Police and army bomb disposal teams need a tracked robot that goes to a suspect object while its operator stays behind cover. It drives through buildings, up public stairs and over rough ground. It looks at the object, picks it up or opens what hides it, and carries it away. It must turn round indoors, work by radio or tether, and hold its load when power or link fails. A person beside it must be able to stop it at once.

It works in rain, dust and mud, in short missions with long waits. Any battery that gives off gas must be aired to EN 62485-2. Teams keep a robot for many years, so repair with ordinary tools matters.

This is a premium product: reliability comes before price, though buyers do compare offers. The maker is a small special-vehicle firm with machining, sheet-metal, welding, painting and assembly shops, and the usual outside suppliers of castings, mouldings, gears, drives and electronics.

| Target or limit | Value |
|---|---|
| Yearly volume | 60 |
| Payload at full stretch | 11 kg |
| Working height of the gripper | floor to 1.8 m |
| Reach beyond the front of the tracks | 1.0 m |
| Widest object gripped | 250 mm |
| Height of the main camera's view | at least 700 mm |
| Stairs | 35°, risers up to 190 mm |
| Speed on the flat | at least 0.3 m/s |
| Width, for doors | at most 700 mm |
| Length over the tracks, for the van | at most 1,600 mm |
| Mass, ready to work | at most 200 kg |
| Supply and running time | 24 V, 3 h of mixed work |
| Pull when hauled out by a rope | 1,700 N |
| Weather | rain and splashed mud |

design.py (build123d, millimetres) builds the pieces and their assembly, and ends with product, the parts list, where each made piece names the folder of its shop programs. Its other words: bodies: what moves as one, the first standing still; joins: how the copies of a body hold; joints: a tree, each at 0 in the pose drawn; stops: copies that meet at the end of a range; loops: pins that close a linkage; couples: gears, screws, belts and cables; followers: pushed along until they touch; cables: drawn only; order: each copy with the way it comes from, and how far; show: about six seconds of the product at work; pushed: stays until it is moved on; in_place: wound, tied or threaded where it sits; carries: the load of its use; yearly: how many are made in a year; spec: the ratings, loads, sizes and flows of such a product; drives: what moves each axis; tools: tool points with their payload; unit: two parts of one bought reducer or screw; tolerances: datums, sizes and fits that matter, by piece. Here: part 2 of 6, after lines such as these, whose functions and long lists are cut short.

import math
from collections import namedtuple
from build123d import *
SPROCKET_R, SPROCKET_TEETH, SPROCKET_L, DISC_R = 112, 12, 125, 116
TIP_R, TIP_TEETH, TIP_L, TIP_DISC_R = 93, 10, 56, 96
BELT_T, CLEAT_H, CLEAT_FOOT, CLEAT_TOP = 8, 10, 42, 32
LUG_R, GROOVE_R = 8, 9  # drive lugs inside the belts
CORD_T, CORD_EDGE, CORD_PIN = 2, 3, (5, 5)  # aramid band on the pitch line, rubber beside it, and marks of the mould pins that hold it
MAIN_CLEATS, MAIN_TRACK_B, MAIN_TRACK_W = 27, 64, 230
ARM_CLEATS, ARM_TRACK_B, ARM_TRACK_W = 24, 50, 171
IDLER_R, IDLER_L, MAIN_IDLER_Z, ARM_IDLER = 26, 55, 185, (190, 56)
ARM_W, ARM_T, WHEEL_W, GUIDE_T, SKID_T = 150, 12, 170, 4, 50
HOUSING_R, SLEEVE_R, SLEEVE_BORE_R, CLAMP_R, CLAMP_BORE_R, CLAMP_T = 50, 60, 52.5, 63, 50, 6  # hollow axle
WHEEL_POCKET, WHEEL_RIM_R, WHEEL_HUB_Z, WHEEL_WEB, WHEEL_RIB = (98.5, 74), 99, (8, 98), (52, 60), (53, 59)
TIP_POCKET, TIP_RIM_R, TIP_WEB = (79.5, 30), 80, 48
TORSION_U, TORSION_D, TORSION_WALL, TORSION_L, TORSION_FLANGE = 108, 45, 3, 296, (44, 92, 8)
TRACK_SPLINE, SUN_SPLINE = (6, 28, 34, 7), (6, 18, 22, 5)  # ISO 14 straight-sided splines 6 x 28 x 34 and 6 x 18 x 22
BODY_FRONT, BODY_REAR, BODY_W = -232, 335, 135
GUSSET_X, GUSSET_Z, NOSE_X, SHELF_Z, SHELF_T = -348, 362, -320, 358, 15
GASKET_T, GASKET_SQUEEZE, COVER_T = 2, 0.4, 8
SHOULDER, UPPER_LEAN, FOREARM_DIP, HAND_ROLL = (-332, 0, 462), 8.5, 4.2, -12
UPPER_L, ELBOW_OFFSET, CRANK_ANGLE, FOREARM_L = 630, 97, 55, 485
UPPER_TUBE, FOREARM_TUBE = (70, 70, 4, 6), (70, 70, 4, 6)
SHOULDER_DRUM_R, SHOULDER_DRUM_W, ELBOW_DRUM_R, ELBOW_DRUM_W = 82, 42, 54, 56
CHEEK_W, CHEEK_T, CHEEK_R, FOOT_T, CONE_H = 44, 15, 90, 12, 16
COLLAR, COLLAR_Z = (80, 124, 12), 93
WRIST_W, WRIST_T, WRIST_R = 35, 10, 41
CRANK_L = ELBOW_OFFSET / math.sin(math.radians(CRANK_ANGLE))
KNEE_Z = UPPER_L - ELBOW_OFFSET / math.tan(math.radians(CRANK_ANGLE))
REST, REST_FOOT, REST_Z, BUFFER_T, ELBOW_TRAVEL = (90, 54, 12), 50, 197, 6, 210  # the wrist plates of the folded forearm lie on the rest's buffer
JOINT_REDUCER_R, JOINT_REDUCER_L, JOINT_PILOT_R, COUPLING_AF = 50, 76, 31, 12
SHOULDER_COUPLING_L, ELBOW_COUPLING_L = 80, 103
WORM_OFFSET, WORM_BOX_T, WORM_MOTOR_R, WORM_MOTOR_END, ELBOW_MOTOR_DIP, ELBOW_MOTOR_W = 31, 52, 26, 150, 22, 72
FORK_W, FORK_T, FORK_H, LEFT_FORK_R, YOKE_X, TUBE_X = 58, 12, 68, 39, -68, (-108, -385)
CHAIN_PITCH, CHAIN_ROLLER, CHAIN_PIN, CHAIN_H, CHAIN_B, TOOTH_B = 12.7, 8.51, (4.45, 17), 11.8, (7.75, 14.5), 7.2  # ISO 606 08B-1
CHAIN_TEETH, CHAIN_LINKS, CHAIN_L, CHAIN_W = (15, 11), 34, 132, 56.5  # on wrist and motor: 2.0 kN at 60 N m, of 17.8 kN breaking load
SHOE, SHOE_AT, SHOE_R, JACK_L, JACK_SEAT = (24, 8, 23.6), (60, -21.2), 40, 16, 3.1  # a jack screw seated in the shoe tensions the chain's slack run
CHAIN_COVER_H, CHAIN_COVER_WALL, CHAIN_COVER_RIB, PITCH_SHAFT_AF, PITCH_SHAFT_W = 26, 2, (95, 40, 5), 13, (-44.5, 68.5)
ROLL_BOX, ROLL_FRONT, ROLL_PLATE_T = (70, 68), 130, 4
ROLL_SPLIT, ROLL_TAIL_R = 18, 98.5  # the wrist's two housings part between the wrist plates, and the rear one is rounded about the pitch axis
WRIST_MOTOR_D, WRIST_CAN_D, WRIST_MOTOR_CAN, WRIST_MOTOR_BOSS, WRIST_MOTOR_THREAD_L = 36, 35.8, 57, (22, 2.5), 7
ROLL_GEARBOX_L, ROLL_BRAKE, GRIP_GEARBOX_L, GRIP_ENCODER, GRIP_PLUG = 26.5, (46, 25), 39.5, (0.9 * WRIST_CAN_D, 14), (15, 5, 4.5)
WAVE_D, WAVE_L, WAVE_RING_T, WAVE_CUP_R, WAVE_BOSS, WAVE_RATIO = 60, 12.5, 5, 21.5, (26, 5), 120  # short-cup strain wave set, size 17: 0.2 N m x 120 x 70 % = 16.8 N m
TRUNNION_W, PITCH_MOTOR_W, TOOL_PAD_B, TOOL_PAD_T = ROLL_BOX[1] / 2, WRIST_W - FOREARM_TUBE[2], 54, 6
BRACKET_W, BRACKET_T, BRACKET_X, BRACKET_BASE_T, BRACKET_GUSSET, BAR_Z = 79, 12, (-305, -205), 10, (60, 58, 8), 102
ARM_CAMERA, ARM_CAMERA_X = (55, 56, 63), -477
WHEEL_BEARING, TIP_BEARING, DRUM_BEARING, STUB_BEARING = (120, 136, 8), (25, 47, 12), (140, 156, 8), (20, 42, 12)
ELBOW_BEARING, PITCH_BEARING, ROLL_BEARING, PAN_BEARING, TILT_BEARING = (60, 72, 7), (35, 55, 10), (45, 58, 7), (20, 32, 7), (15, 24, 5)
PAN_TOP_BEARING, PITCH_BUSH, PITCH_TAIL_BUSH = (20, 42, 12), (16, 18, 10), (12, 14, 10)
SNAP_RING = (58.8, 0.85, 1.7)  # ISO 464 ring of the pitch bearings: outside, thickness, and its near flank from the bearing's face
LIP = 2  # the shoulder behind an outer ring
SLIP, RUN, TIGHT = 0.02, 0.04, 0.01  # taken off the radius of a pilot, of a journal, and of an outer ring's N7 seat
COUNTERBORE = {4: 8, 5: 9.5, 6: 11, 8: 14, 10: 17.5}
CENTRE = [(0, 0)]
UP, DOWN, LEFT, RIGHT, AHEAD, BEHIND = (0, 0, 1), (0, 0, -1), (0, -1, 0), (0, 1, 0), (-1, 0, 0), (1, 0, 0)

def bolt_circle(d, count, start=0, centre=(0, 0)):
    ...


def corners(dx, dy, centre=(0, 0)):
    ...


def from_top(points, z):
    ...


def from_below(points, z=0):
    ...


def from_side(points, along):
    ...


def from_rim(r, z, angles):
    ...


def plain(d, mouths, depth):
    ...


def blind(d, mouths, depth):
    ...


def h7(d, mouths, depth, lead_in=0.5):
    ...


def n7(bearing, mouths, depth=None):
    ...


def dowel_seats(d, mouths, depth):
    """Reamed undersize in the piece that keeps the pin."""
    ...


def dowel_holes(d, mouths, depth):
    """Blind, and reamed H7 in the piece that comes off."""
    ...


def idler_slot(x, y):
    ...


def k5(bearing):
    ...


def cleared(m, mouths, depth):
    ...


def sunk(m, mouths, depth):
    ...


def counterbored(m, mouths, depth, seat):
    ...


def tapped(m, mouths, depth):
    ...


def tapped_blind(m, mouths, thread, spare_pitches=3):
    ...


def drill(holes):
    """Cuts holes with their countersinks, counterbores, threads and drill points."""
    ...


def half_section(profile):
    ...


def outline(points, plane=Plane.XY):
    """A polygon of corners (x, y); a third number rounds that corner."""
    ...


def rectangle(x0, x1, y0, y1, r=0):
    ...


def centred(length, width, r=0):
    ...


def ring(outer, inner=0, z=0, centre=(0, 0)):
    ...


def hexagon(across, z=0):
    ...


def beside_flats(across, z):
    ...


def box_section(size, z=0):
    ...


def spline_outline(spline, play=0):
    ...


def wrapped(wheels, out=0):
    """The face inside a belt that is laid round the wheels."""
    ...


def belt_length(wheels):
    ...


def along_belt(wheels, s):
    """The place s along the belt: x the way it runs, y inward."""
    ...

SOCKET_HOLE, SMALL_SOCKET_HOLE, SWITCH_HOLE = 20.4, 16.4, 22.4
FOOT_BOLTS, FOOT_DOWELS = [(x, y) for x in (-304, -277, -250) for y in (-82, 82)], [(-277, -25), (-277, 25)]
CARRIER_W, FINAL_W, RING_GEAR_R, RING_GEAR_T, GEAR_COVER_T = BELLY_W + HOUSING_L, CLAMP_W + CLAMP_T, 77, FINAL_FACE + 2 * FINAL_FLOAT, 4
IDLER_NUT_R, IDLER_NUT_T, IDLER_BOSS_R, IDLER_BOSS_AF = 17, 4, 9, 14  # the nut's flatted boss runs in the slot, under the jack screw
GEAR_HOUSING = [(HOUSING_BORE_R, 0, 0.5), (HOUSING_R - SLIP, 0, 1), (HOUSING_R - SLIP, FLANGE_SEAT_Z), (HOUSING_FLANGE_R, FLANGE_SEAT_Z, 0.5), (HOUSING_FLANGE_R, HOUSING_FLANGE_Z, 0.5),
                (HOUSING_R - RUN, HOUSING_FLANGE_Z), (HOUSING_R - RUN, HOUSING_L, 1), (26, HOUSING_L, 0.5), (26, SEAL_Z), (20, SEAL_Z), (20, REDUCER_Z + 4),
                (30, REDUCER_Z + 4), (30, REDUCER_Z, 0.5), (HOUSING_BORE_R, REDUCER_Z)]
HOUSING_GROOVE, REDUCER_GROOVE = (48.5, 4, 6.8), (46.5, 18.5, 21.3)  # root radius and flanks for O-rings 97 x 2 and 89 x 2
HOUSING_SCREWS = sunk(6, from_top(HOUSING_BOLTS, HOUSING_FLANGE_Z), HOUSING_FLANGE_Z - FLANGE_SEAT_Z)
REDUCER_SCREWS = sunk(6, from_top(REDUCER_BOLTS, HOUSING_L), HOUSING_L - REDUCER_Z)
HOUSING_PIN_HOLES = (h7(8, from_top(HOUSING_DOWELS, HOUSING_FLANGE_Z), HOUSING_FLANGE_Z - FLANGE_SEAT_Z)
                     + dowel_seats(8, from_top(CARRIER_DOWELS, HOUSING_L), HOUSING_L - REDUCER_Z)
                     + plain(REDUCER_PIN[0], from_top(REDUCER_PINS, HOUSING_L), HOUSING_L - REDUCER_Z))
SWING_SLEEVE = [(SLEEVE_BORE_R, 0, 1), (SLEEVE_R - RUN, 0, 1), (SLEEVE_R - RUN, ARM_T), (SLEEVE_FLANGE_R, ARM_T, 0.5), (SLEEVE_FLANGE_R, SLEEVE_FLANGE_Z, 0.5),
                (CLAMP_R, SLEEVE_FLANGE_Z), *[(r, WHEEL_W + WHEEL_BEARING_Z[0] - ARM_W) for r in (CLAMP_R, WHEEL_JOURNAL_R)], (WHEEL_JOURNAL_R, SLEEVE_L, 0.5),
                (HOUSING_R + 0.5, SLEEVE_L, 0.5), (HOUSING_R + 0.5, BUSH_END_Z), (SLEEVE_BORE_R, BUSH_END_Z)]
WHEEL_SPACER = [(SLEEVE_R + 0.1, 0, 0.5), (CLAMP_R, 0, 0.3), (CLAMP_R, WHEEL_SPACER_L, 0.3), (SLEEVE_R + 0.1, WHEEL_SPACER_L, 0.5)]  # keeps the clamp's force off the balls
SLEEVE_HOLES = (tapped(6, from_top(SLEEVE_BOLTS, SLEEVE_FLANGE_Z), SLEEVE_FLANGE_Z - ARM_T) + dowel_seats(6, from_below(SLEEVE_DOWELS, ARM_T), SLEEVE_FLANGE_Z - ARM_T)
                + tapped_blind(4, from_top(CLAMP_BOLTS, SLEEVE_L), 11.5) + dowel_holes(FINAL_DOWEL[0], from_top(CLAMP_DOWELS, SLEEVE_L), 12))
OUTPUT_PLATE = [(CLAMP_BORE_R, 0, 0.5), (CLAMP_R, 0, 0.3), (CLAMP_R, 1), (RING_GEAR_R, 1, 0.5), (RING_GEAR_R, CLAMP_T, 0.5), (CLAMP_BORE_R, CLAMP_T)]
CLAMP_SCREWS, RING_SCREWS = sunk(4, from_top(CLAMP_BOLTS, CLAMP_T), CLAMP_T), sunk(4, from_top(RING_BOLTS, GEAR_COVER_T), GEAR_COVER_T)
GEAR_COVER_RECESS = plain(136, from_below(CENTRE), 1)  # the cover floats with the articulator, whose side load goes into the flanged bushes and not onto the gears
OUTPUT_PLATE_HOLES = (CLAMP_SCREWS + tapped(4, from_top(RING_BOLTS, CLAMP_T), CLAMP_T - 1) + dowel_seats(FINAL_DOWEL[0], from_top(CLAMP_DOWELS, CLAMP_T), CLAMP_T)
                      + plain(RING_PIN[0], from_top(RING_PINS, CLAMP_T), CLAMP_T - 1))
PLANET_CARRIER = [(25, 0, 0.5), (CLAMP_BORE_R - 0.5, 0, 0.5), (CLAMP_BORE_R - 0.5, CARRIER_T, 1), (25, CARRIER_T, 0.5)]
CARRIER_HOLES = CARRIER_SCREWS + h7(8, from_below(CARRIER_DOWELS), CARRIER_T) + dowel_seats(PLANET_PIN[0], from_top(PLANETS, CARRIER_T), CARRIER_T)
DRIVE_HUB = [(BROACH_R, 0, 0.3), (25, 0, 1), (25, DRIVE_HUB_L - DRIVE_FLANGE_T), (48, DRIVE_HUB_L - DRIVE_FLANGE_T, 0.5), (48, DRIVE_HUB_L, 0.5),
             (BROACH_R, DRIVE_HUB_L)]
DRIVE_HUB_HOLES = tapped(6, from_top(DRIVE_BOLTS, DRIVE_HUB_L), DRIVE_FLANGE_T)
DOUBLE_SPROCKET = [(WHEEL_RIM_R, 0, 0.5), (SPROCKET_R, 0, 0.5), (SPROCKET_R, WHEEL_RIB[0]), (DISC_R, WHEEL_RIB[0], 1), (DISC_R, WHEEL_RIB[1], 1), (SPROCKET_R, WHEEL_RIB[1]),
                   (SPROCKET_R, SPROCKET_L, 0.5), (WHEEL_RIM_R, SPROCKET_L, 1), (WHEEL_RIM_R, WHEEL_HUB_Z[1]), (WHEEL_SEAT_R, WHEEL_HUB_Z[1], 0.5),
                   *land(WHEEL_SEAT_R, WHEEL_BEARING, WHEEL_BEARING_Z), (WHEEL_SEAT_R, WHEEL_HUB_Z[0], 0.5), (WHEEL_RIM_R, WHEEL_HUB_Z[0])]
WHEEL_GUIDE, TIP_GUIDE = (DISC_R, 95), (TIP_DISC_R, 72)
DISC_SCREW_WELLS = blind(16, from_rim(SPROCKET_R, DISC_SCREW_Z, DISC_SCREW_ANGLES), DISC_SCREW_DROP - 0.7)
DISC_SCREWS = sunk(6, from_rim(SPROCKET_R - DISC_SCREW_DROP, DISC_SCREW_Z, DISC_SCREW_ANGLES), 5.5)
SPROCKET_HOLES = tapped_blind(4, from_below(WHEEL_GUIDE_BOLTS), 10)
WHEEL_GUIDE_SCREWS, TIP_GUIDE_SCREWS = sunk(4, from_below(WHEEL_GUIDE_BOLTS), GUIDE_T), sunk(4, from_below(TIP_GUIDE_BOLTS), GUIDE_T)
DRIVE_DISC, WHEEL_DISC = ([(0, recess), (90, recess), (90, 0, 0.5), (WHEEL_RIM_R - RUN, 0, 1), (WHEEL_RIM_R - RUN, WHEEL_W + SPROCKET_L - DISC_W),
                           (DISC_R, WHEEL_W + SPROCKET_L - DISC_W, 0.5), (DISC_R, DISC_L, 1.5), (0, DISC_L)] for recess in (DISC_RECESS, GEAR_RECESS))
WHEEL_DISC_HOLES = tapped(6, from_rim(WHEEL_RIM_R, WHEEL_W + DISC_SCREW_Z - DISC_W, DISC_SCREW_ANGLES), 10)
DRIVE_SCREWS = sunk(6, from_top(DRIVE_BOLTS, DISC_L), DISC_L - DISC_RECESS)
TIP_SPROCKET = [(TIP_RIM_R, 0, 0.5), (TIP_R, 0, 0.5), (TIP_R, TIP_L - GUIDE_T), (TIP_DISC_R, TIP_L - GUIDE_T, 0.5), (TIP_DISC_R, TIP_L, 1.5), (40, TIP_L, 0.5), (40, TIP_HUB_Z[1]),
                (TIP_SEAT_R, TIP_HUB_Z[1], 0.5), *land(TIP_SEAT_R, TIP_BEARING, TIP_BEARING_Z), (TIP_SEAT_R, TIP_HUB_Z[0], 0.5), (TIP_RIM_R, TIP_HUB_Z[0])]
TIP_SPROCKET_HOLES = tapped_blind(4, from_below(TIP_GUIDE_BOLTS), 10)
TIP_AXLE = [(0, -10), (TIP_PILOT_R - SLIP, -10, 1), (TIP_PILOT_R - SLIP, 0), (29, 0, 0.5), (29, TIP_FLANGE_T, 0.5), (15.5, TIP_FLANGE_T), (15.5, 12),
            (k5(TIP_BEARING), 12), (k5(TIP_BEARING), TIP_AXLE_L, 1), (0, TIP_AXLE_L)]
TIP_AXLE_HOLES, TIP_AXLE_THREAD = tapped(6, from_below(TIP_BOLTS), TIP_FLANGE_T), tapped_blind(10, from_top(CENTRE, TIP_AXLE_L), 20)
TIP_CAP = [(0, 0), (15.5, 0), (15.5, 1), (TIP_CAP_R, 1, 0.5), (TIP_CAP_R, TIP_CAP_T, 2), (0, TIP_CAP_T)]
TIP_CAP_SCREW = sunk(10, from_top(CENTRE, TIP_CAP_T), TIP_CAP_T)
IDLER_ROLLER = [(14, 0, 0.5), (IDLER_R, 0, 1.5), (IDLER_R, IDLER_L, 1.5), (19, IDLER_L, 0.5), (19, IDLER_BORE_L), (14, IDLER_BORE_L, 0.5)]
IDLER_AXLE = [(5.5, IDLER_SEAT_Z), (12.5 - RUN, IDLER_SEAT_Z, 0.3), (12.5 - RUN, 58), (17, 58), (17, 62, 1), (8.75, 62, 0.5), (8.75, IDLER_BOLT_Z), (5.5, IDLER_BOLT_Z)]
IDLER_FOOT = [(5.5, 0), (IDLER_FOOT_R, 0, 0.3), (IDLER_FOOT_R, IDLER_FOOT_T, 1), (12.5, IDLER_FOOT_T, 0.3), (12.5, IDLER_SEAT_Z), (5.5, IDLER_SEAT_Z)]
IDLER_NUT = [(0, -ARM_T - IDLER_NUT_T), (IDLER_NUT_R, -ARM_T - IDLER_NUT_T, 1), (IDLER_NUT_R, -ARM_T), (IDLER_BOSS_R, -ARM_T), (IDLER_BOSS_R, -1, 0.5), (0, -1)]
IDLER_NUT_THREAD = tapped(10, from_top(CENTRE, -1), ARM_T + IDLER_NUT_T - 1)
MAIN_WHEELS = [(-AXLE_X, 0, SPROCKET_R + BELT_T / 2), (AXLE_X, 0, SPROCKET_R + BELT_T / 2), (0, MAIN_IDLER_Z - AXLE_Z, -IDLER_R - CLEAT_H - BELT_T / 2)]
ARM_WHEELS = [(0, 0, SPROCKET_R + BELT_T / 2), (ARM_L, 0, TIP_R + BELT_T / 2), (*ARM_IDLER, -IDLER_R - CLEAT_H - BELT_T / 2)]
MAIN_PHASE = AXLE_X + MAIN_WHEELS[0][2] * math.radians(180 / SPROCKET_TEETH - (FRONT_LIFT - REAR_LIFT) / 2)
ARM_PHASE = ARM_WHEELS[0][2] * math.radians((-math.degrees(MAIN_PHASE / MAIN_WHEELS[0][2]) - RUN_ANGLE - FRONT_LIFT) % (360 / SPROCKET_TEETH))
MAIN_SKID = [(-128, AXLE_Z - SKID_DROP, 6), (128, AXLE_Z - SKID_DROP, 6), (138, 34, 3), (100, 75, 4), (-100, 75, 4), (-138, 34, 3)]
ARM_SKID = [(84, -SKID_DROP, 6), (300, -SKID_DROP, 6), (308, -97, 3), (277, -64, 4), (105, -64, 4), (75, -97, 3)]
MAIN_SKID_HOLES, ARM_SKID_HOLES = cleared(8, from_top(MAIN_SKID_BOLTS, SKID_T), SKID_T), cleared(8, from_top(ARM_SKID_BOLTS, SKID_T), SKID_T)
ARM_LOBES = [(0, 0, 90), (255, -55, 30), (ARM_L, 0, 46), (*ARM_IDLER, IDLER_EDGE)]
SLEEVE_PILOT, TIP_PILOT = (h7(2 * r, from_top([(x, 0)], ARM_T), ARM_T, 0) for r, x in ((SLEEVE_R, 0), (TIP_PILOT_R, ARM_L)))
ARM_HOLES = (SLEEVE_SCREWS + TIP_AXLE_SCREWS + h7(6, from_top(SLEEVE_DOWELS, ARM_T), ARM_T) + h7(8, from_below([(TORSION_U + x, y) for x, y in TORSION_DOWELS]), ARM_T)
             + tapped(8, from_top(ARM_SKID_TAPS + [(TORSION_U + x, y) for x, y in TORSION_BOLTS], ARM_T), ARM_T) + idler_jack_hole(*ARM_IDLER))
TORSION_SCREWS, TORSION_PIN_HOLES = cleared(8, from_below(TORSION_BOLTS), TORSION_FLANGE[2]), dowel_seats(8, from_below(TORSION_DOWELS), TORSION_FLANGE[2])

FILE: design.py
def make_gear_housing():
    with BuildPart() as housing:
        revolve(half_section(GEAR_HOUSING), Axis.Z)
        root, start, end = HOUSING_GROOVE
        extrude(ring(HOUSING_R, root, start), end - start, mode=Mode.SUBTRACT)
        root, start, end = REDUCER_GROOVE
        extrude(ring(root, z=start), end - start, mode=Mode.SUBTRACT)
        drill(HOUSING_SCREWS + REDUCER_SCREWS + HOUSING_PIN_HOLES)
    return housing.part


def make_swing_sleeve():
    with BuildPart() as sleeve:
        revolve(half_section(SWING_SLEEVE), Axis.Z)
        drill(SLEEVE_HOLES)
    return sleeve.part


def make_wheel_spacer():
    with BuildPart() as spacer:
        revolve(half_section(WHEEL_SPACER), Axis.Z)
    return spacer.part


def make_output_plate():
    with BuildPart() as plate:
        revolve(half_section(OUTPUT_PLATE), Axis.Z)
        drill(OUTPUT_PLATE_HOLES)
    return plate.part


def make_planet_carrier():
    with BuildPart() as carrier:
        revolve(half_section(PLANET_CARRIER), Axis.Z)
        drill(CARRIER_HOLES)
    return carrier.part


def make_gear_cover():
    with BuildPart() as cover:
        extrude(ring(RING_GEAR_R + 2), GEAR_COVER_T)
        drill(GEAR_COVER_RECESS + RING_SCREWS)
    return cover.part


def make_bearing_clamp_ring():
    with BuildPart() as clamp:
        extrude(ring(CLAMP_R, CLAMP_BORE_R), CLAMP_T)
        drill(CLAMP_SCREWS)
    return clamp.part


def make_drive_hub():
    with BuildPart() as hub:
        revolve(half_section(DRIVE_HUB), Axis.Z)
        extrude(outline(spline_outline(TRACK_SPLINE)), DRIVE_HUB[-1][1], mode=Mode.SUBTRACT)
        drill(DRIVE_HUB_HOLES)
    return hub.part


def make_double_sprocket():
    with BuildPart() as wheel:
        revolve(half_section(DOUBLE_SPROCKET), Axis.Z)
        for web, rib, way in zip(WHEEL_WEB, WHEEL_RIB, (-1, 1)):
            extrude(ring(*WHEEL_POCKET, web), way * SPROCKET_L, mode=Mode.SUBTRACT)
            with BuildSketch(Plane.XY.offset(rib)):
                with PolarLocations(SPROCKET_R, SPROCKET_TEETH):
                    Circle(GROOVE_R)
            extrude(amount=way * SPROCKET_L, mode=Mode.SUBTRACT)
        drill(DISC_SCREW_WELLS)
        drill(DISC_SCREWS + SPROCKET_HOLES)
    return wheel.part


def make_wheel_disc():
    with BuildPart() as disc:
        revolve(half_section(WHEEL_DISC), Axis.Z)
        drill(WHEEL_DISC_HOLES)
    return disc.part


def make_drive_disc():
    with BuildPart() as disc:
        revolve(half_section(DRIVE_DISC), Axis.Z)
        drill(WHEEL_DISC_HOLES + DRIVE_SCREWS)
    return disc.part


def make_wheel_guide_ring():
    with BuildPart() as guide:
        extrude(ring(*WHEEL_GUIDE), GUIDE_T)
        drill(WHEEL_GUIDE_SCREWS)
    return guide.part


def make_tip_guide_ring():
    with BuildPart() as guide:
        extrude(ring(*TIP_GUIDE), GUIDE_T)
        drill(TIP_GUIDE_SCREWS)
    return guide.part


def make_tip_sprocket():
    with BuildPart() as wheel:
        revolve(half_section(TIP_SPROCKET), Axis.Z)
        extrude(ring(*TIP_POCKET), TIP_WEB, mode=Mode.SUBTRACT)
        with BuildSketch():
            with PolarLocations(TIP_R, TIP_TEETH):
                Circle(GROOVE_R)
        extrude(amount=TIP_L - GUIDE_T, mode=Mode.SUBTRACT)
        drill(TIP_SPROCKET_HOLES)
    return wheel.part


def make_tip_axle():
    with BuildPart() as axle:
        revolve(half_section(TIP_AXLE), Axis.Z)
        drill(TIP_AXLE_HOLES + TIP_AXLE_THREAD)
    return axle.part


def make_tip_cap():
    with BuildPart() as cap:
        revolve(half_section(TIP_CAP), Axis.Z)
        drill(TIP_CAP_SCREW)
    return cap.part


def make_idler_roller():
    with BuildPart() as roller:
        revolve(half_section(IDLER_ROLLER), Axis.Z)
    return roller.part


def make_idler_axle():
    with BuildPart() as axle:
        revolve(half_section(IDLER_AXLE), Axis.Z)
    return axle.part


def make_idler_foot():
    with BuildPart() as foot:
        revolve(half_section(IDLER_FOOT), Axis.Z)
    return foot.part


def make_idler_nut():
    with BuildPart() as nut:
        revolve(half_section(IDLER_NUT), Axis.Z)
        extrude(beside_flats(IDLER_BOSS_AF, -ARM_T), ARM_T, mode=Mode.SUBTRACT)
        drill(IDLER_NUT_THREAD)
    return nut.part


def make_articulator_arm():
    with BuildPart() as arm:
        extrude(wrapped(ARM_LOBES), ARM_T)
        extrude(outline(idler_slot(*ARM_IDLER)), ARM_T, mode=Mode.SUBTRACT)
        drill(SLEEVE_PILOT + TIP_PILOT + ARM_HOLES)
    return arm.part


def make_torsion_tube():
    with BuildPart() as tube:
        extrude(ring(TORSION_D / 2, TORSION_D / 2 - TORSION_WALL), TORSION_L / 2, both=True)
    return tube.part


def make_torsion_flange():
    length, width, t = TORSION_FLANGE
    with BuildPart() as flange:
        with BuildSketch():
            RectangleRounded(length, width, 9)
            Circle(TORSION_D / 2 + 8)
            Circle(TORSION_D / 2 + 0.15, mode=Mode.SUBTRACT)
        extrude(amount=t)
        drill(TORSION_SCREWS + TORSION_PIN_HOLES)
    return flange.part


def make_main_skid():
    with BuildPart() as skid:
        extrude(outline(MAIN_SKID), SKID_T)
        drill(MAIN_SKID_HOLES)
    return skid.part


def make_arm_skid():
    with BuildPart() as skid:
        extrude(outline(ARM_SKID), SKID_T)
        drill(ARM_SKID_HOLES)
    return skid.part


def make_track_cord(wheels, width):
    with BuildPart() as cord:
        extrude(Pos(0, 0, CORD_EDGE) * wrapped(wheels, CORD_T / 2), width - 2 * CORD_EDGE)
        extrude(wrapped(wheels, -CORD_T / 2), width, mode=Mode.SUBTRACT)
    return cord.part


def track(wheels, cleats, phase, width):
    """An endless belt with a cleat outside and a lug inside at each pitch, cured round the band that carries its pull."""
    places = [along_belt(wheels, phase + k * belt_length(wheels) / cleats) for k in range(cleats)]
    crown, back, inside = (wrapped(wheels, out) for out in (BELT_T / 2 + CLEAT_H, BELT_T / 2, -BELT_T / 2))
    reach, cord = BELT_T + CLEAT_H, make_track_cord(wheels, width)
    with BuildPart() as belt:
        with BuildSketch():
            with Locations(places):
                Polygon((-CLEAT_TOP / 2, -reach), (CLEAT_TOP / 2, -reach), (CLEAT_FOOT / 2, 0), (-CLEAT_FOOT / 2, 0), align=None)
            add(crown, mode=Mode.INTERSECT)
            add(back)
            add(inside, mode=Mode.SUBTRACT)
            with Locations([at * Pos(0, BELT_T / 2) for at in places]):
                Circle(LUG_R)
        extrude(amount=width)
        with BuildSketch(Plane.XY, Plane.XY.offset(width - CORD_PIN[1])):
            with Locations(places):
                Circle(CORD_PIN[0] / 2)
        extrude(amount=CORD_PIN[1], mode=Mode.SUBTRACT)
        add(cord, mode=Mode.SUBTRACT)
    return belt.part


def make_main_track():
    return track(MAIN_WHEELS, MAIN_CLEATS, MAIN_PHASE, MAIN_TRACK_B)


def make_articulator_track():
    return track(ARM_WHEELS, ARM_CLEATS, ARM_PHASE, ARM_TRACK_B)


# ================================================================ Shoulder, upper arm and elbow
CHEEK_DROP = SHOULDER[2] - SHELF_Z - FOOT_T
CHEEK_FOOT, CHEEK_SCREW_X, CHEEK_DOWEL_X, LOW_HEAD_SEAT = (NOSE_X - SHOULDER[0], 96), (22, 54, 86), (38, 70), 5.5
JOINT_BOLTS, OUTPUT_BOLTS = bolt_circle(86, 8, 22.5), bolt_circle(46, 6, 30)
OUTPUT_PINS, OUTPUT_PIN_D, OUTPUT_PIN_IN = bolt_circle(55, 6), 6, 10  # six pins between the screws take a joint's peak torque with 3.3 kN each
SHOULDER_PIN, ELBOW_PIN = ((OUTPUT_PIN_D, length, 1.2, 1.2, 0.72) for length in (20, 16))  # ISO 8752 spring pins, since the reducers come with their holes made
WORM_BOLTS, CONE_BOLTS, POT_BOLTS = bolt_circle(44, 4, 45), bolt_circle(132, 3, 90), bolt_circle(56, 2)
OUTPUT_PILOT = (8, 4)  # radius and height of the spigot on a joint reducer's output
CHEEK_BOLTS, CHEEK_DOWELS = ([(SHOULDER[0] + x, side * (CHEEK_W + CHEEK_T / 2)) for side in (-1, 1) for x in row] for row in (CHEEK_SCREW_X, CHEEK_DOWEL_X))
CHEEK_SCREWS = counterbored(8, from_below(CHEEK_BOLTS), FOOT_T, LOW_HEAD_SEAT)
FOOT_SCREWS = cleared(10, from_top(FOOT_BOLTS, FOOT_T), FOOT_T)
FOOT_HOLES = CHEEK_SCREWS + FOOT_SCREWS + h7(8, from_below(FOOT_DOWELS), FOOT_T) + dowel_seats(6, from_top(CHEEK_DOWELS, FOOT_T), FOOT_T)
CHEEK_FOOT_HOLES = (tapped_blind(8, from_side([(x, -CHEEK_DROP, CHEEK_T / 2) for x in CHEEK_SCREW_X], RIGHT), 20)
                    + dowel_holes(6, from_side([(x, -CHEEK_DROP, CHEEK_T / 2) for x in CHEEK_DOWEL_X], RIGHT), 12))
DRIVE_CHEEK_HOLES = tapped(6, from_top(JOINT_BOLTS, CHEEK_T), CHEEK_T) + tapped_blind(5, from_top(CONE_BOLTS, CHEEK_T), 12)
CHEEK_BOSS_Z = SHOULDER_DRUM_W - CHEEK_W - DRUM_BEARING[2]
REDUCER_ROOM, REDUCER_PILOT = plain(2 * JOINT_REDUCER_R + 2, from_below(CENTRE, CHEEK_BOSS_Z), -CHEEK_BOSS_Z), h7(2 * JOINT_PILOT_R, from_below(CENTRE), CHEEK_T)
STUB_SEAT, DRUM_SEAT = n7(STUB_BEARING, from_top(CENTRE, CHEEK_T)), n7(DRUM_BEARING, from_below(CENTRE))
STUB_LIP, BEARING_CHEEK_HOLES = plain(STUB_BEARING[1] - 2 * LIP, from_top(CENTRE, CHEEK_T), CHEEK_T), tapped(4, from_top(POT_BOLTS, CHEEK_T), CHEEK_T)
MOTOR_CONE = [(13, -3, 0.5), (JOINT_PILOT_R - SLIP, -3, 0.5), (JOINT_PILOT_R - SLIP, 0), (75, 0, 0.5), (75, 6, 1.5), (58, 6), (34, CONE_H), (13, CONE_H, 0.5)]
CONE_SCREWS, CONE_WORM_SCREWS = sunk(5, from_top(CONE_BOLTS, 6), 6), sunk(6, from_below(WORM_BOLTS, -3), CONE_H + 3)
POT_SHAFT = (6, 12)  # diameter and depth of the hole for the potentiometer's shaft
DRUM_FLOOR_Z, DRUM_PILOT_Z, STUB_Z, STUB_END, ELBOW_PILOT_Z, ELBOW_BEARING_Z = 74, 79, SHOULDER_DRUM_W + CHEEK_W, 100, 77, 116
ELBOW_DRUM_L, ELBOW_BORE_R, DRUM_BORE_R = ELBOW_DRUM_W + ELBOW_MOTOR_W, 50.5, 76
SHOULDER_DRUM = [(0, DRUM_PILOT_Z), (OUTPUT_PILOT[0], DRUM_PILOT_Z), (OUTPUT_PILOT[0], DRUM_FLOOR_Z), (DRUM_BORE_R, DRUM_FLOOR_Z), (DRUM_BORE_R, 0),
                 (SHOULDER_DRUM_R, 0, 1), (SHOULDER_DRUM_R, 2 * SHOULDER_DRUM_W, 3), (13, 2 * SHOULDER_DRUM_W), (13, STUB_Z), (k5(STUB_BEARING), STUB_Z),
                 (k5(STUB_BEARING), STUB_END, 1), (POT_SHAFT[0] / 2, STUB_END, 0.5), (POT_SHAFT[0] / 2, STUB_END - POT_SHAFT[1]), (0, STUB_END - POT_SHAFT[1])]
SHOULDER_OUTPUT_SCREWS = sunk(8, from_top(OUTPUT_BOLTS, 2 * SHOULDER_DRUM_W), 10)
SHOULDER_PIN_SEATS = plain(OUTPUT_PIN_D, from_top(OUTPUT_PINS, 2 * SHOULDER_DRUM_W), 2 * SHOULDER_DRUM_W - DRUM_FLOOR_Z)
ELBOW_DRUM = [(13, ELBOW_PILOT_Z), (JOINT_PILOT_R, ELBOW_PILOT_Z), (JOINT_PILOT_R, DRUM_FLOOR_Z, 0.5), (ELBOW_BORE_R, DRUM_FLOOR_Z), (ELBOW_BORE_R, 0, 1), (58, 0, 2), (58, 12),
              (ELBOW_DRUM_R, 16), (ELBOW_DRUM_R, 92), (38, 108), (32, 108), (32, ELBOW_BEARING_Z), (k5(ELBOW_BEARING), ELBOW_BEARING_Z),
              (k5(ELBOW_BEARING), ELBOW_DRUM_L, 1), (13, ELBOW_DRUM_L, 0.5)]
ELBOW_WORM_SCREWS = sunk(6, from_below(WORM_BOLTS, ELBOW_PILOT_Z), ELBOW_DRUM_L - ELBOW_PILOT_Z)
ELBOW_DRUM_HOLES = ELBOW_WORM_SCREWS + tapped_blind(6, from_below(JOINT_BOLTS, DRUM_FLOOR_Z), 14)
BUNDLE_D, CLIP_Z = 18, (215, 400)  # clips for the harness and the elbow motor's lead on the upper arm's right face
COIL_R, COIL_W = 55, (105, 85)  # their slack lies in one turn round the shoulder's axis
UPPER_TUBE_HOLES = tapped(5, from_side([(0, UPPER_TUBE[1] / 2, z) for z in CLIP_Z], LEFT), UPPER_TUBE[2])


def make_shoulder_foot():
    with BuildPart() as foot:
        extrude(outline(rectangle(NOSE_X, BODY_FRONT - 3, -100, 100, 6)), FOOT_T)
        drill(FOOT_HOLES)
    return foot.part


def make_drive_cheek():
    with BuildPart() as cheek:
        with BuildSketch() as face:
            Circle(CHEEK_R)
            Polygon((0, -CHEEK_R), (CHEEK_FOOT[0], -CHEEK_DROP), (CHEEK_FOOT[1], -CHEEK_DROP), (CHEEK_R, 0), align=None)
            fillet(face.vertices().sort_by_distance((CHEEK_FOOT[1], -CHEEK_DROP))[0], 2)
        extrude(amount=CHEEK_T)
        extrude(ring(DRUM_BEARING[0] / 2 + 3), SHOULDER_DRUM_W - CHEEK_W)
        extrude(ring(k5(DRUM_BEARING)), CHEEK_BOSS_Z)  # seat of the drum's bearing
        drill(REDUCER_ROOM)
        drill(REDUCER_PILOT + DRIVE_CHEEK_HOLES + CHEEK_FOOT_HOLES)
    return cheek.part


def make_bearing_cheek():
    with BuildPart() as cheek:
        extrude(wrapped([(0, 0, 42), (CHEEK_FOOT[0] + 2, 2 - CHEEK_DROP, 2), (CHEEK_FOOT[1] - 2, 2 - CHEEK_DROP, 2), (CHEEK_FOOT[1] - 20, -55, 20)]), CHEEK_T)
        drill(STUB_LIP)
        drill(STUB_SEAT + BEARING_CHEEK_HOLES + CHEEK_FOOT_HOLES)
    return cheek.part


def make_motor_cone():
    with BuildPart() as cone:
        revolve(half_section(MOTOR_CONE), Axis.Z)
        drill(CONE_SCREWS + CONE_WORM_SCREWS)
    return cone.part


def make_shoulder_drum():
    with BuildPart() as drum:
        revolve(half_section(SHOULDER_DRUM), Axis.Z)
        drill(DRUM_SEAT + SHOULDER_OUTPUT_SCREWS + SHOULDER_PIN_SEATS)
    return drum.part


def make_drum_saddle():
    with BuildPart() as saddle:
        extrude(box_section(UPPER_TUBE), COLLAR_Z)
        Cylinder(SHOULDER_DRUM_R, 2 * SHOULDER_DRUM_W, rotation=(90, 0, 0), mode=Mode.SUBTRACT)
    return saddle.part


def make_arm_base_plate():
    with BuildPart() as collar:
        extrude(outline(centred(*COLLAR[:2], 5)), COLLAR[2])
        extrude(ring(20), COLLAR[2], mode=Mode.SUBTRACT)  # vents the saddle
    return collar.part


def make_upper_arm_tube():
    with BuildPart() as tube:
        extrude(box_section(UPPER_TUBE, COLLAR_Z + COLLAR[2]), UPPER_L)
        split(bisect_by=Plane(Pos(0, 0, KNEE_Z) * Rot(0, -CRANK_ANGLE / 2, 0)), keep=Keep.BOTTOM)
        drill(UPPER_TUBE_HOLES)
    return tube.part


def make_knee_tube():
    with BuildPart() as tube:
        extrude(box_section(UPPER_TUBE, CRANK_L), -2 * CRANK_L)
        split(bisect_by=Plane(Rot(0, CRANK_ANGLE / 2, 0)), keep=Keep.TOP)
        with Locations((0, 0, CRANK_L)):
            Cylinder(ELBOW_DRUM_R, 2 * ELBOW_DRUM_W, rotation=(90, 0, 0), mode=Mode.SUBTRACT)
    return tube.part


def make_elbow_drum():
    with BuildPart() as drum:
        revolve(half_section(ELBOW_DRUM), Axis.Z)
        drill(ELBOW_DRUM_HOLES)
    return drum.part


def make_forearm_rest():
    width, high, t = REST
    half = [(REST_FOOT / 2, 0), (REST_FOOT / 2, high - 28, 10), (width / 2, high - 8, 4), (width / 2, high)]
    with BuildPart() as rest:
        extrude(outline(half + [(-x, *more) for x, *more in half[::-1]]), t)
    return rest.part


def make_forearm_buffer():
    with BuildPart() as buffer:
        extrude(outline(centred(REST[0], REST[2], 1)), BUFFER_T)
    return buffer.part


# ================================================================ Forearm and wrist
FORK_BOLTS, FORK_DOWELS = [(-79, -12), (-79, 12)], [(-77, -26), (-77, 26)]
YOKE = [(YOKE_X, -FORK_W - FORK_T), (YOKE_X, FORK_W), (-90, FORK_W), (TUBE_X[0], 40, 3), (TUBE_X[0], -40, 3), (-78, -FORK_W - FORK_T, 3)]
YOKE_HOLES = tapped_blind(8, from_side([(x, FORK_W, z) for x, z in FORK_BOLTS], LEFT), 20) + dowel_holes(6, from_side([(x, FORK_W, z) for x, z in FORK_DOWELS], LEFT), 12)
ELBOW_OUTPUT_SCREWS, ELBOW_PIN_HOLES = counterbored(8, from_top(OUTPUT_BOLTS, FORK_T), FORK_T, 5), blind(OUTPUT_PIN_D, from_below(OUTPUT_PINS), 7.5)
OUTPUT_RECESS, ELBOW_SEAT = h7(2 * OUTPUT_PILOT[0], from_below(CENTRE), OUTPUT_PILOT[1] + 1), n7(ELBOW_BEARING, from_top(CENTRE, FORK_T), ELBOW_BEARING[2] + 2)
FORK_SCREWS, FORK_PIN_HOLES = counterbored(8, from_below(FORK_BOLTS), FORK_T, LOW_HEAD_SEAT), dowel_seats(6, from_top(FORK_DOWELS, FORK_T), FORK_T)
PITCH_DRIVE_BOLTS, PITCH_SHAFT_HOLE = corners(40, 40, (CHAIN_L, 0)), 18  # from the wrist axis
CHAIN_COVER_BOLTS = [(45, 0), (82, 0)]
TOOL_BOLTS = corners(50.8, 36, (sum(BRACKET_X) / 2, 0))  # the tool face
ARM_HATCH_X, ARM_HATCH, ARM_HATCH_WAY, ARM_HATCH_BOLTS = -161, (96, 58, 4), (82, 32, 8), corners(76, 46)  # in the tube's right wall, behind the pitch motor
ARM_SOCKETS, ARM_HATCH_GLAND = [(25, 0), (-7, 0)], tapped(12, from_top([(-32, 0)], ARM_HATCH[2]), ARM_HATCH[2])  # harness, wrist, arm camera
ARM_HATCH_SCREWS = cleared(4, from_top(ARM_HATCH_BOLTS, ARM_HATCH[2]), ARM_HATCH[2])
FOREARM_CLIP, FOREARM_BUNDLE_D, FOREARM_PLUG_T = (-285, WRIST_W, 11), 10, 3
FOREARM_DRAIN = [(-120, 0)]
FOREARM_DRAINS = tapped(6, from_top(FOREARM_DRAIN, WRIST_W) + from_below(FOREARM_DRAIN, -WRIST_W), FOREARM_TUBE[2])
TOOL_PAD_HOLES = tapped(6, from_top(TOOL_BOLTS, TOOL_PAD_T), TOOL_PAD_T)

FOREARM_TUBE_HOLES = (cleared(6, from_side([(x - FOREARM_L, -WRIST_W, z) for x, z in PITCH_DRIVE_BOLTS], RIGHT), FOREARM_TUBE[2])
                      + plain(PITCH_SHAFT_HOLE, from_side([(CHAIN_L - FOREARM_L, -WRIST_W, 0)], RIGHT), 2 * WRIST_W)
                      + tapped(6, from_top(TOOL_BOLTS, WRIST_W), FOREARM_TUBE[2]) + tapped(5, from_side([FOREARM_CLIP], LEFT), FOREARM_TUBE[2])
                      + tapped(4, from_side([(ARM_HATCH_X + x, WRIST_W, z) for x, z in ARM_HATCH_BOLTS], LEFT), FOREARM_TUBE[2]) + FOREARM_DRAINS)
PITCH_DRIVE_SCREWS = sunk(6, from_top(PITCH_DRIVE_BOLTS, WRIST_T), WRIST_T)
LEFT_WRIST_HOLES = PITCH_DRIVE_SCREWS + tapped(5, from_top(CHAIN_COVER_BOLTS, WRIST_T), WRIST_T)
WRIST_LOBES = [(0, 0, WRIST_R), (147, -31, 10), (160, -26, 5), (160, 26, 5), (147, 31, 10)]
SPOT_FACE_D, SPOT_FACE_H = 62, 0.5  # the seat of a pitch bearing's snap ring, faced after welding
PITCH_SPOT_FACE, PITCH_SEAT = plain(SPOT_FACE_D, from_top(CENTRE, WRIST_T), SPOT_FACE_H), n7(PITCH_BEARING, from_top(CENTRE, WRIST_T - SPOT_FACE_H), WRIST_T - SPOT_FACE_H)
PITCH_BUSH_SEAT, PITCH_TAIL_SEAT = (h7(bush[1], from_top([(CHAIN_L, 0)], WRIST_T), WRIST_T) for bush in (PITCH_BUSH, PITCH_TAIL_BUSH))
PITCH_SHAFT_R, PITCH_TAIL_R = PITCH_BUSH[0] / 2 - SLIP, PITCH_TAIL_BUSH[0] / 2 - SLIP
PITCH_TAIL_END, PITCH_JOURNAL = 2.7, (31.5, 44.7)  # a journal in each wrist plate takes the chain's pull off the gear motor
PITCH_SHAFT = [(0, PITCH_SHAFT_W[0]), (PITCH_TAIL_R, PITCH_SHAFT_W[0], 1), (PITCH_TAIL_R, PITCH_TAIL_END), (PITCH_SHAFT_R, PITCH_TAIL_END, 1),
               (PITCH_SHAFT_R, PITCH_SHAFT_W[1], 2), (0, PITCH_SHAFT_W[1])]
CHAIN_COVER_TOP = CHAIN_COVER_H + CHAIN_COVER_RIB[2]
CHAIN_COVER_SCREWS = sunk(5, from_top(CHAIN_COVER_BOLTS, CHAIN_COVER_TOP), CHAIN_COVER_TOP)
CHAIN_COVER_EDGE, CHAIN_COVER_BOSS_R, JACK_BOSS_H = 3, 5, 11
CHAIN_ROOM = [(0, 0, WRIST_R), (139, 26 - WRIST_R, 26), (139, WRIST_R - 26, 26)]
JACK_HOLE, SHOE_HOLE = tapped(8, from_side([(SHOE_AT[0], -WRIST_R, (CHAIN_COVER_H - CHAIN_COVER_WALL) / 2)], RIGHT), JACK_BOSS_H), blind(8.2, from_side([(0, -SHOE[1], 0)], RIGHT), 2.5)
CHAIN_RADII = [CHAIN_PITCH / 2 / math.sin(math.pi / teeth) for teeth in CHAIN_TEETH]
CHAIN_WHEELS = [(0, 0, CHAIN_RADII[0]), (SHOE_AT[0], SHOE_AT[1] - SHOE_R, -SHOE_R - CHAIN_H / 2), (CHAIN_L, 0, CHAIN_RADII[1])]
TRUNNION_BOLTS, TRUNNION_L, TRUNNION_END, TRUNNION_NOSE_R = bolt_circle(24, 4, 45), 15, 30, 7.5
PITCH_BEARING_W = WRIST_W + WRIST_T - SPOT_FACE_H + SNAP_RING[1] + SNAP_RING[2]
# The plain trunnion slides into its bearing, so that the ring finds its own place before its retaining compound sets. A laminated shim, peeled to suit, backs the ring.
PITCH_SHIM, PITCH_END_PLAY, PLAIN_TRUNNION_L = (35.1, 40, 1.5), 0.1, 17
TRUNNION_DOWELS, TRUNNION_R, TRUNNION_PILOT_R, TRUNNION_FLANGE_R, TRUNNION_GRIP = bolt_circle(24, 2, 90), k5(PITCH_BEARING), 6, 19.5, 10.5
TRUNNION_FOOT = [(0, -8), (TRUNNION_PILOT_R - SLIP, -8, 0.5), (TRUNNION_PILOT_R - SLIP, 0)]
SLIDING_R, FLANGE_Z = PITCH_BEARING[0] / 2 - SLIP, PITCH_BEARING_W - TRUNNION_W
PLAIN_TRUNNION = TRUNNION_FOOT + [(SLIDING_R, 0, 0.5), *[(r, FLANGE_Z + PITCH_END_PLAY + PITCH_SHIM[2]) for r in (SLIDING_R, TRUNNION_FLANGE_R)],
                                  (TRUNNION_FLANGE_R, PLAIN_TRUNNION_L, 0.5), (0, PLAIN_TRUNNION_L)]
DRIVE_TRUNNION = TRUNNION_FOOT + [(TRUNNION_R, 0, 0.5), (TRUNNION_R, FLANGE_Z), (TRUNNION_FLANGE_R, FLANGE_Z), (TRUNNION_FLANGE_R, TRUNNION_L, 0.5),
                                  (TRUNNION_NOSE_R, TRUNNION_L), (TRUNNION_NOSE_R, TRUNNION_END, 0.5), (0, TRUNNION_END)]
TRUNNION_SCREWS, PLAIN_TRUNNION_SCREWS = (counterbored(4, from_top(TRUNNION_BOLTS, length), length, length - TRUNNION_GRIP) for length in (TRUNNION_L, PLAIN_TRUNNION_L))
TRUNNION_HOLES = TRUNNION_SCREWS + h7(5, from_top(TRUNNION_DOWELS, TRUNNION_L), TRUNNION_L, 0)

# Along the roll axis, from the front: grip motor inside the spindle, its plug, the spindle's floor, strain wave set, motor plate, roll motor and brake
GRIP_MOTOR_L, ROLL_MOTOR_L = GRIP_GEARBOX_L + WRIST_MOTOR_CAN + GRIP_ENCODER[1], ROLL_GEARBOX_L + WRIST_MOTOR_CAN + ROLL_BRAKE[1]
SPINDLE_FRONT, GRIP_PLUG_ROOM, SPINDLE_FLOOR_T, MOTOR_PLATE_T, MOTOR_WALL_T = 154, 5.5, 5, 5, 4
SPINDLE_FLOOR = SPINDLE_FRONT - GRIP_MOTOR_L - GRIP_PLUG_ROOM
WAVE_Z = SPINDLE_FLOOR - SPINDLE_FLOOR_T - WAVE_L
ROLL_MOTOR_Z = WAVE_Z - MOTOR_PLATE_T
ROLL_SEAT_Z, ROLL_ENTRY_Z, SLIP_RING, ENCODER_RING, ENCODER_READER_L = 80, 51, (41, 55, 22), (41, 52, 6), 10
SLIP_RING_Z, ENCODER_Z = ROLL_SEAT_Z - SLIP_RING[2], SPINDLE_FLOOR + 1
ROLL_PLATE_BOLTS, WRIST_MOTOR_BOLTS, WAVE_BOLTS, FLEXSPLINE_BOLTS = corners(52, 52), bolt_circle(28, 4, 45), bolt_circle(54, 8), bolt_circle(19.5, 6)
ROLL_WAY, ENCODER_WAY, ROLL_WAY_D, ROLL_NOTCH_H, ROLL_TIE_L = (27.5, 15), (-27.5, 15), 10, 22, 50  # ways for the roll motor's lead and the encoder's reader
ROLL_WAYS = blind(ROLL_WAY_D, from_below([ROLL_WAY, ENCODER_WAY], ROLL_SPLIT), SLIP_RING_Z - ROLL_SPLIT)
ROLL_NOTCH = [(*ROLL_WAY, ROLL_WAY_D / 2), (ROLL_WAY[0] / 2, ROLL_WAY[1] / 2, ROLL_WAY_D / 2)]
ROLL_SEAT = h7(ROLL_BEARING[1] + SLIP, from_top(CENTRE, ROLL_FRONT), ROLL_FRONT - ROLL_SEAT_Z)  # the standing outer rings slide in, between shoulder and retainer
SLIP_RING_SEAT = h7(SLIP_RING[1], from_top(CENTRE, ROLL_SEAT_Z), ROLL_SEAT_Z - SPINDLE_FLOOR, 0)
WAVE_SEAT = h7(WAVE_D, from_below(CENTRE, ROLL_SPLIT), WAVE_Z + WAVE_RING_T - ROLL_SPLIT)
CUP_ROOM = plain(2 * WAVE_CUP_R + 2, from_below(CENTRE, WAVE_Z + WAVE_RING_T), WAVE_L - WAVE_RING_T)
GREASE_GAP = plain(SLIP_RING[0] + 0.5, from_below(CENTRE, WAVE_Z + WAVE_L), SPINDLE_FLOOR_T)  # keeps the gear's grease off the slip ring
ROLL_END_HOLES = (tapped_blind(4, from_top(ROLL_PLATE_BOLTS, ROLL_FRONT), 10) + tapped_blind(5, from_below(ROLL_PLATE_BOLTS, ROLL_SPLIT), 12)
                  + tapped_blind(3, from_below(WAVE_BOLTS, WAVE_Z + WAVE_RING_T), 7))
ROLL_ENTRY, SLIP_RING_SCREW = (tapped(m, from_side([(0, TRUNNION_W, z)], LEFT), 8) for m, z in ((12, ROLL_ENTRY_Z), (4, SLIP_RING_Z + SLIP_RING[2] / 2)))
ROLL_MOTOR_ROOM = plain(ROLL_BRAKE[0] + 1, from_top(CENTRE, ROLL_SPLIT), ROLL_SPLIT - ROLL_MOTOR_Z + ROLL_MOTOR_L + 0.5)
MOTOR_PLATE_SEAT = h7(WAVE_D, from_top(CENTRE, ROLL_SPLIT), ROLL_SPLIT - ROLL_MOTOR_Z + 2)
ROLL_TIE_HOLES = cleared(5, from_top(ROLL_PLATE_BOLTS, ROLL_SPLIT), ROLL_TIE_L)
ROLL_TIE_WELLS = plain(COUNTERBORE[5], from_below(ROLL_PLATE_BOLTS, -ROLL_TAIL_R), ROLL_TAIL_R + ROLL_SPLIT - ROLL_TIE_L)
TRUNNION_PILOT = h7(2 * TRUNNION_PILOT_R, from_side([(0, TRUNNION_W, 0)], LEFT), 2 * TRUNNION_W)  # reamed in line through both walls
ROLL_SIDE_HOLES = ([h for side in (-1, 1) for h in tapped(4, from_side([(x, side * TRUNNION_W, z) for z, x in TRUNNION_BOLTS], (0, -side, 0)), 14)]
                   + dowel_seats(5, from_side([(x, -TRUNNION_W, z) for z, x in TRUNNION_DOWELS], RIGHT), 17) + TRUNNION_PILOT)
MOTOR_BOSS_R, MOTOR_BOSS_H = WRIST_MOTOR_BOSS[0] / 2, WRIST_MOTOR_BOSS[1] + 0.2
ROLL_MOTOR_PLATE = [(MOTOR_BOSS_R, 0, 0.3), (WAVE_D / 2 - SLIP, 0, 0.3), (WAVE_D / 2 - SLIP, MOTOR_PLATE_T, 0.3), (WAVE_CUP_R + 1, MOTOR_PLATE_T, 0.3),
                    (WAVE_CUP_R + 1, MOTOR_WALL_T), (8, MOTOR_WALL_T), (8, MOTOR_BOSS_H), (MOTOR_BOSS_R, MOTOR_BOSS_H)]
ROLL_MOTOR_SCREWS, WAVE_SCREWS = sunk(3, from_top(WRIST_MOTOR_BOLTS, MOTOR_WALL_T), MOTOR_WALL_T), cleared(3, from_below(WAVE_BOLTS), MOTOR_PLATE_T)
ROLL_PLATE_SCREWS = sunk(4, from_top(ROLL_PLATE_BOLTS, ROLL_PLATE_T), ROLL_PLATE_T)
SPINDLE_R, SPINDLE_TAIL_R, SPINDLE_BORE_R = k5(ROLL_BEARING), SLIP_RING[0] / 2 - SLIP, WRIST_MOTOR_D / 2 + 0.5
SPINDLE_REAR, SPINDLE_LAND = WAVE_Z + WAVE_L - 1, (ROLL_SEAT_Z + ROLL_BEARING[2], ROLL_FRONT - ROLL_BEARING[2])
COUPLING_R = ROLL_BEARING[0] / 2  # the gripper's pilot, over which the front bearing slides
ROLL_SPINDLE = [(4.5, SPINDLE_REAR + 1), (WAVE_BOSS[0] / 2, SPINDLE_REAR + 1), (WAVE_BOSS[0] / 2, SPINDLE_REAR, 0.3), (SPINDLE_TAIL_R, SPINDLE_REAR, 0.5),
                (SPINDLE_TAIL_R, ROLL_SEAT_Z), (SPINDLE_R, ROLL_SEAT_Z, 0.5), (SPINDLE_R, SPINDLE_LAND[0]), *[(SPINDLE_R + LIP, z) for z in SPINDLE_LAND],
                (SPINDLE_R, SPINDLE_LAND[1]), (SPINDLE_R, ROLL_FRONT), (COUPLING_R - SLIP, ROLL_FRONT + 1), (COUPLING_R - SLIP, SPINDLE_FRONT, 1),
                (SPINDLE_BORE_R, SPINDLE_FRONT, 0.5), (SPINDLE_BORE_R, SPINDLE_FLOOR), (4.5, SPINDLE_FLOOR)]
COUPLING_ANGLES, COUPLING_Z = (0, 45, 135, 180, 225, 325), 140  # uneven, so that the gripper goes on one way, with its motor on the plug
FLEXSPLINE_SCREWS = sunk(4, from_top(FLEXSPLINE_BOLTS, SPINDLE_FLOOR), SPINDLE_FLOOR_T)
ROLL_SPINDLE_HOLES = FLEXSPLINE_SCREWS + tapped(3, from_rim(COUPLING_R, COUPLING_Z, COUPLING_ANGLES), 4.5) + plain(8, from_rim(SPINDLE_TAIL_R, ROLL_ENTRY_Z, (270,)), 3)
BRACKET_PLATE = [(-52, WRIST_W, 3), (-58, 133, 6), (-166, 137, 3), (-168, 120, 6), (-625, 137, 3), (-627, BAR_Z, 3), (-358, BAR_Z, 20), (BRACKET_X[0], 56, 10), (BRACKET_X[0], WRIST_W)]
BRACKET_EYE = (-88, 100)
BRACKET_SCREWS = cleared(6, from_top(TOOL_BOLTS, BRACKET_BASE_T), BRACKET_BASE_T)
ARM_CAMERA_BOLTS = (14, 49)  # from the camera's back


def bar_top(x):
    (x0, z0, _), (x1, z1, _) = BRACKET_PLATE[3:5]
    return z0 + (z1 - z0) * (x - x0) / (x1 - x0)


ARM_CAMERA_SCREWS = sunk(4, from_side([(ARM_CAMERA_X - x, bar_top(ARM_CAMERA_X - x - 5), BRACKET_T / 2) for x in ARM_CAMERA_BOLTS], LEFT), 33)


def make_yoke():
    with BuildPart() as yoke:
        extrude(outline(YOKE), FORK_H / 2, both=True)
        drill(YOKE_HOLES)
    return yoke.part


def fork_cheek(r, end):
    with BuildSketch() as sketch:
        Circle(r)
        Rectangle(-end, FORK_H, align=(Align.MAX, Align.CENTER))
        fillet(sketch.vertices().filter_by_position(Axis.X, end + 1, -1), 20)
    return sketch.sketch


def make_left_fork_cheek():
    with BuildPart() as cheek:
        extrude(fork_cheek(LEFT_FORK_R, YOKE_X), FORK_T)
        drill(OUTPUT_RECESS + ELBOW_OUTPUT_SCREWS + ELBOW_PIN_HOLES)
    return cheek.part


def make_right_fork_cheek():
    with BuildPart() as cheek:
        extrude(fork_cheek(42, -92), FORK_T)
        extrude(ring(ELBOW_BEARING[1] / 2 - LIP), FORK_T, mode=Mode.SUBTRACT)
        drill(ELBOW_SEAT + FORK_SCREWS + FORK_PIN_HOLES)
    return cheek.part


def make_forearm_tube():
    with BuildPart() as tube:
        extrude(Plane.YZ * box_section(FOREARM_TUBE, TUBE_X[1]), TUBE_X[0] - TUBE_X[1])
        extrude(outline(centred(*ARM_HATCH_WAY), Plane((ARM_HATCH_X, WRIST_W, 0), BEHIND, LEFT)), FOREARM_TUBE[2], mode=Mode.SUBTRACT)
        drill(FOREARM_TUBE_HOLES)
    return tube.part


def make_forearm_hatch():
    with BuildPart() as hatch:
        extrude(outline(centred(*ARM_HATCH[:2], 6)), ARM_HATCH[2])
        drill(plain(SOCKET_HOLE, from_below(ARM_SOCKETS), ARM_HATCH[2]) + ARM_HATCH_GLAND + ARM_HATCH_SCREWS)
    return hatch.part


def make_hatch_gasket():
    with BuildPart() as gasket:
        extrude(outline(centred(*ARM_HATCH[:2], 6)), GASKET_T)
        extrude(outline(centred(*ARM_HATCH_WAY)), GASKET_T, mode=Mode.SUBTRACT)
        drill(cleared(4, from_below(ARM_HATCH_BOLTS), GASKET_T))
    return gasket.part


def make_forearm_end_plug():
    width, height, wall, r = FOREARM_TUBE
    with BuildPart() as plug:
        extrude(outline(centred(width - 2 * wall, height - 2 * wall, r - wall)), FOREARM_PLUG_T)
    return plug.part


def make_right_wrist_plate():
    with BuildPart() as plate:
        extrude(wrapped(WRIST_LOBES), WRIST_T)
        drill(PITCH_SPOT_FACE)
        drill(PITCH_SEAT + PITCH_TAIL_SEAT)
    return plate.part


def make_left_wrist_plate():
    with BuildPart() as plate:
        extrude(wrapped(WRIST_LOBES), WRIST_T)
        drill(PITCH_SPOT_FACE)
        drill(PITCH_SEAT + PITCH_BUSH_SEAT + LEFT_WRIST_HOLES)
    return plate.part


def make_chain_cover():
    length, width, _ = CHAIN_COVER_RIB
    x, room = SHOE_AT[0], wrapped(CHAIN_ROOM, -CHAIN_COVER_WALL)
    with BuildPart() as cover:
        extrude(wrapped(WRIST_LOBES), CHAIN_COVER_H)
        fillet(cover.edges().group_by(Axis.Z)[-1], CHAIN_COVER_EDGE)
        with BuildSketch():
            SlotCenterPoint((length / 2, 0), (length, 0), width)
        extrude(amount=CHAIN_COVER_TOP)
        fillet(cover.edges().group_by(Axis.Z)[-1], CHAIN_COVER_EDGE)
        with BuildSketch() as pocket:
            add(room)
            with Locations((x, -WRIST_R)):
                Trapezoid(40, JACK_BOSS_H, 50, align=(Align.CENTER, Align.MIN), mode=Mode.SUBTRACT)
            fillet(pocket.vertices().filter_by_position(Axis.X, x - 20, x + 20), 8)
            with Locations(CHAIN_COVER_BOLTS):
                Circle(CHAIN_COVER_BOSS_R, mode=Mode.SUBTRACT)
        extrude(amount=CHAIN_COVER_H - CHAIN_COVER_WALL, mode=Mode.SUBTRACT)
        drill(CHAIN_COVER_SCREWS + JACK_HOLE)
    return cover.part


def make_chain_shoe():
    length, high, width = SHOE
    with BuildPart() as shoe:
        with BuildSketch():
            Rectangle(length, 2 * high)
            with Locations((0, -SHOE_R)):
                Circle(SHOE_R, mode=Mode.INTERSECT)
        extrude(amount=width / 2, both=True)
        drill(SHOE_HOLE)
    return shoe.part


def make_plain_trunnion():
    with BuildPart() as trunnion:
        revolve(half_section(PLAIN_TRUNNION), Axis.Z)
        drill(PLAIN_TRUNNION_SCREWS)
    return trunnion.part


def make_drive_trunnion():
    with BuildPart() as trunnion:
        revolve(half_section(DRIVE_TRUNNION), Axis.Z)
        with BuildSketch(Plane.XY.offset(TRUNNION_L)):
            Circle(TRUNNION_R)
            RegularPolygon(PITCH_SHAFT_AF / 2, 6, major_radius=False, mode=Mode.SUBTRACT)
        extrude(amount=TRUNNION_END, mode=Mode.SUBTRACT)
        drill(TRUNNION_HOLES)
    return trunnion.part


def hexagon_shaft(across, length):
    with BuildPart() as shaft:
        extrude(hexagon(across), length)
    return shaft.part


def make_shoulder_coupling():
    return hexagon_shaft(COUPLING_AF, SHOULDER_COUPLING_L)


def make_elbow_coupling():
    return hexagon_shaft(COUPLING_AF, ELBOW_COUPLING_L)


def make_pitch_shaft():
    with BuildPart() as shaft:
        revolve(half_section(PITCH_SHAFT), Axis.Z)
        for z, end in zip(PITCH_JOURNAL, PITCH_SHAFT_W):
            with BuildSketch(Plane.XY.offset(z)):
                Circle(2 * PITCH_SHAFT_R)
                RegularPolygon(PITCH_SHAFT_AF / 2, 6, major_radius=False, mode=Mode.SUBTRACT)
            extrude(amount=end - z, mode=Mode.SUBTRACT)
    return shaft.part


def make_roll_housing():
    with BuildPart() as housing:
        extrude(outline(centred(*ROLL_BOX), Plane.XY.offset(ROLL_SPLIT)), ROLL_FRONT - ROLL_SPLIT)
        drill(ROLL_SEAT + WAVE_SEAT)
        drill(SLIP_RING_SEAT + CUP_ROOM)
        drill(GREASE_GAP + ROLL_WAYS)
        drill(ROLL_END_HOLES + ROLL_ENTRY + SLIP_RING_SCREW)
    return housing.part
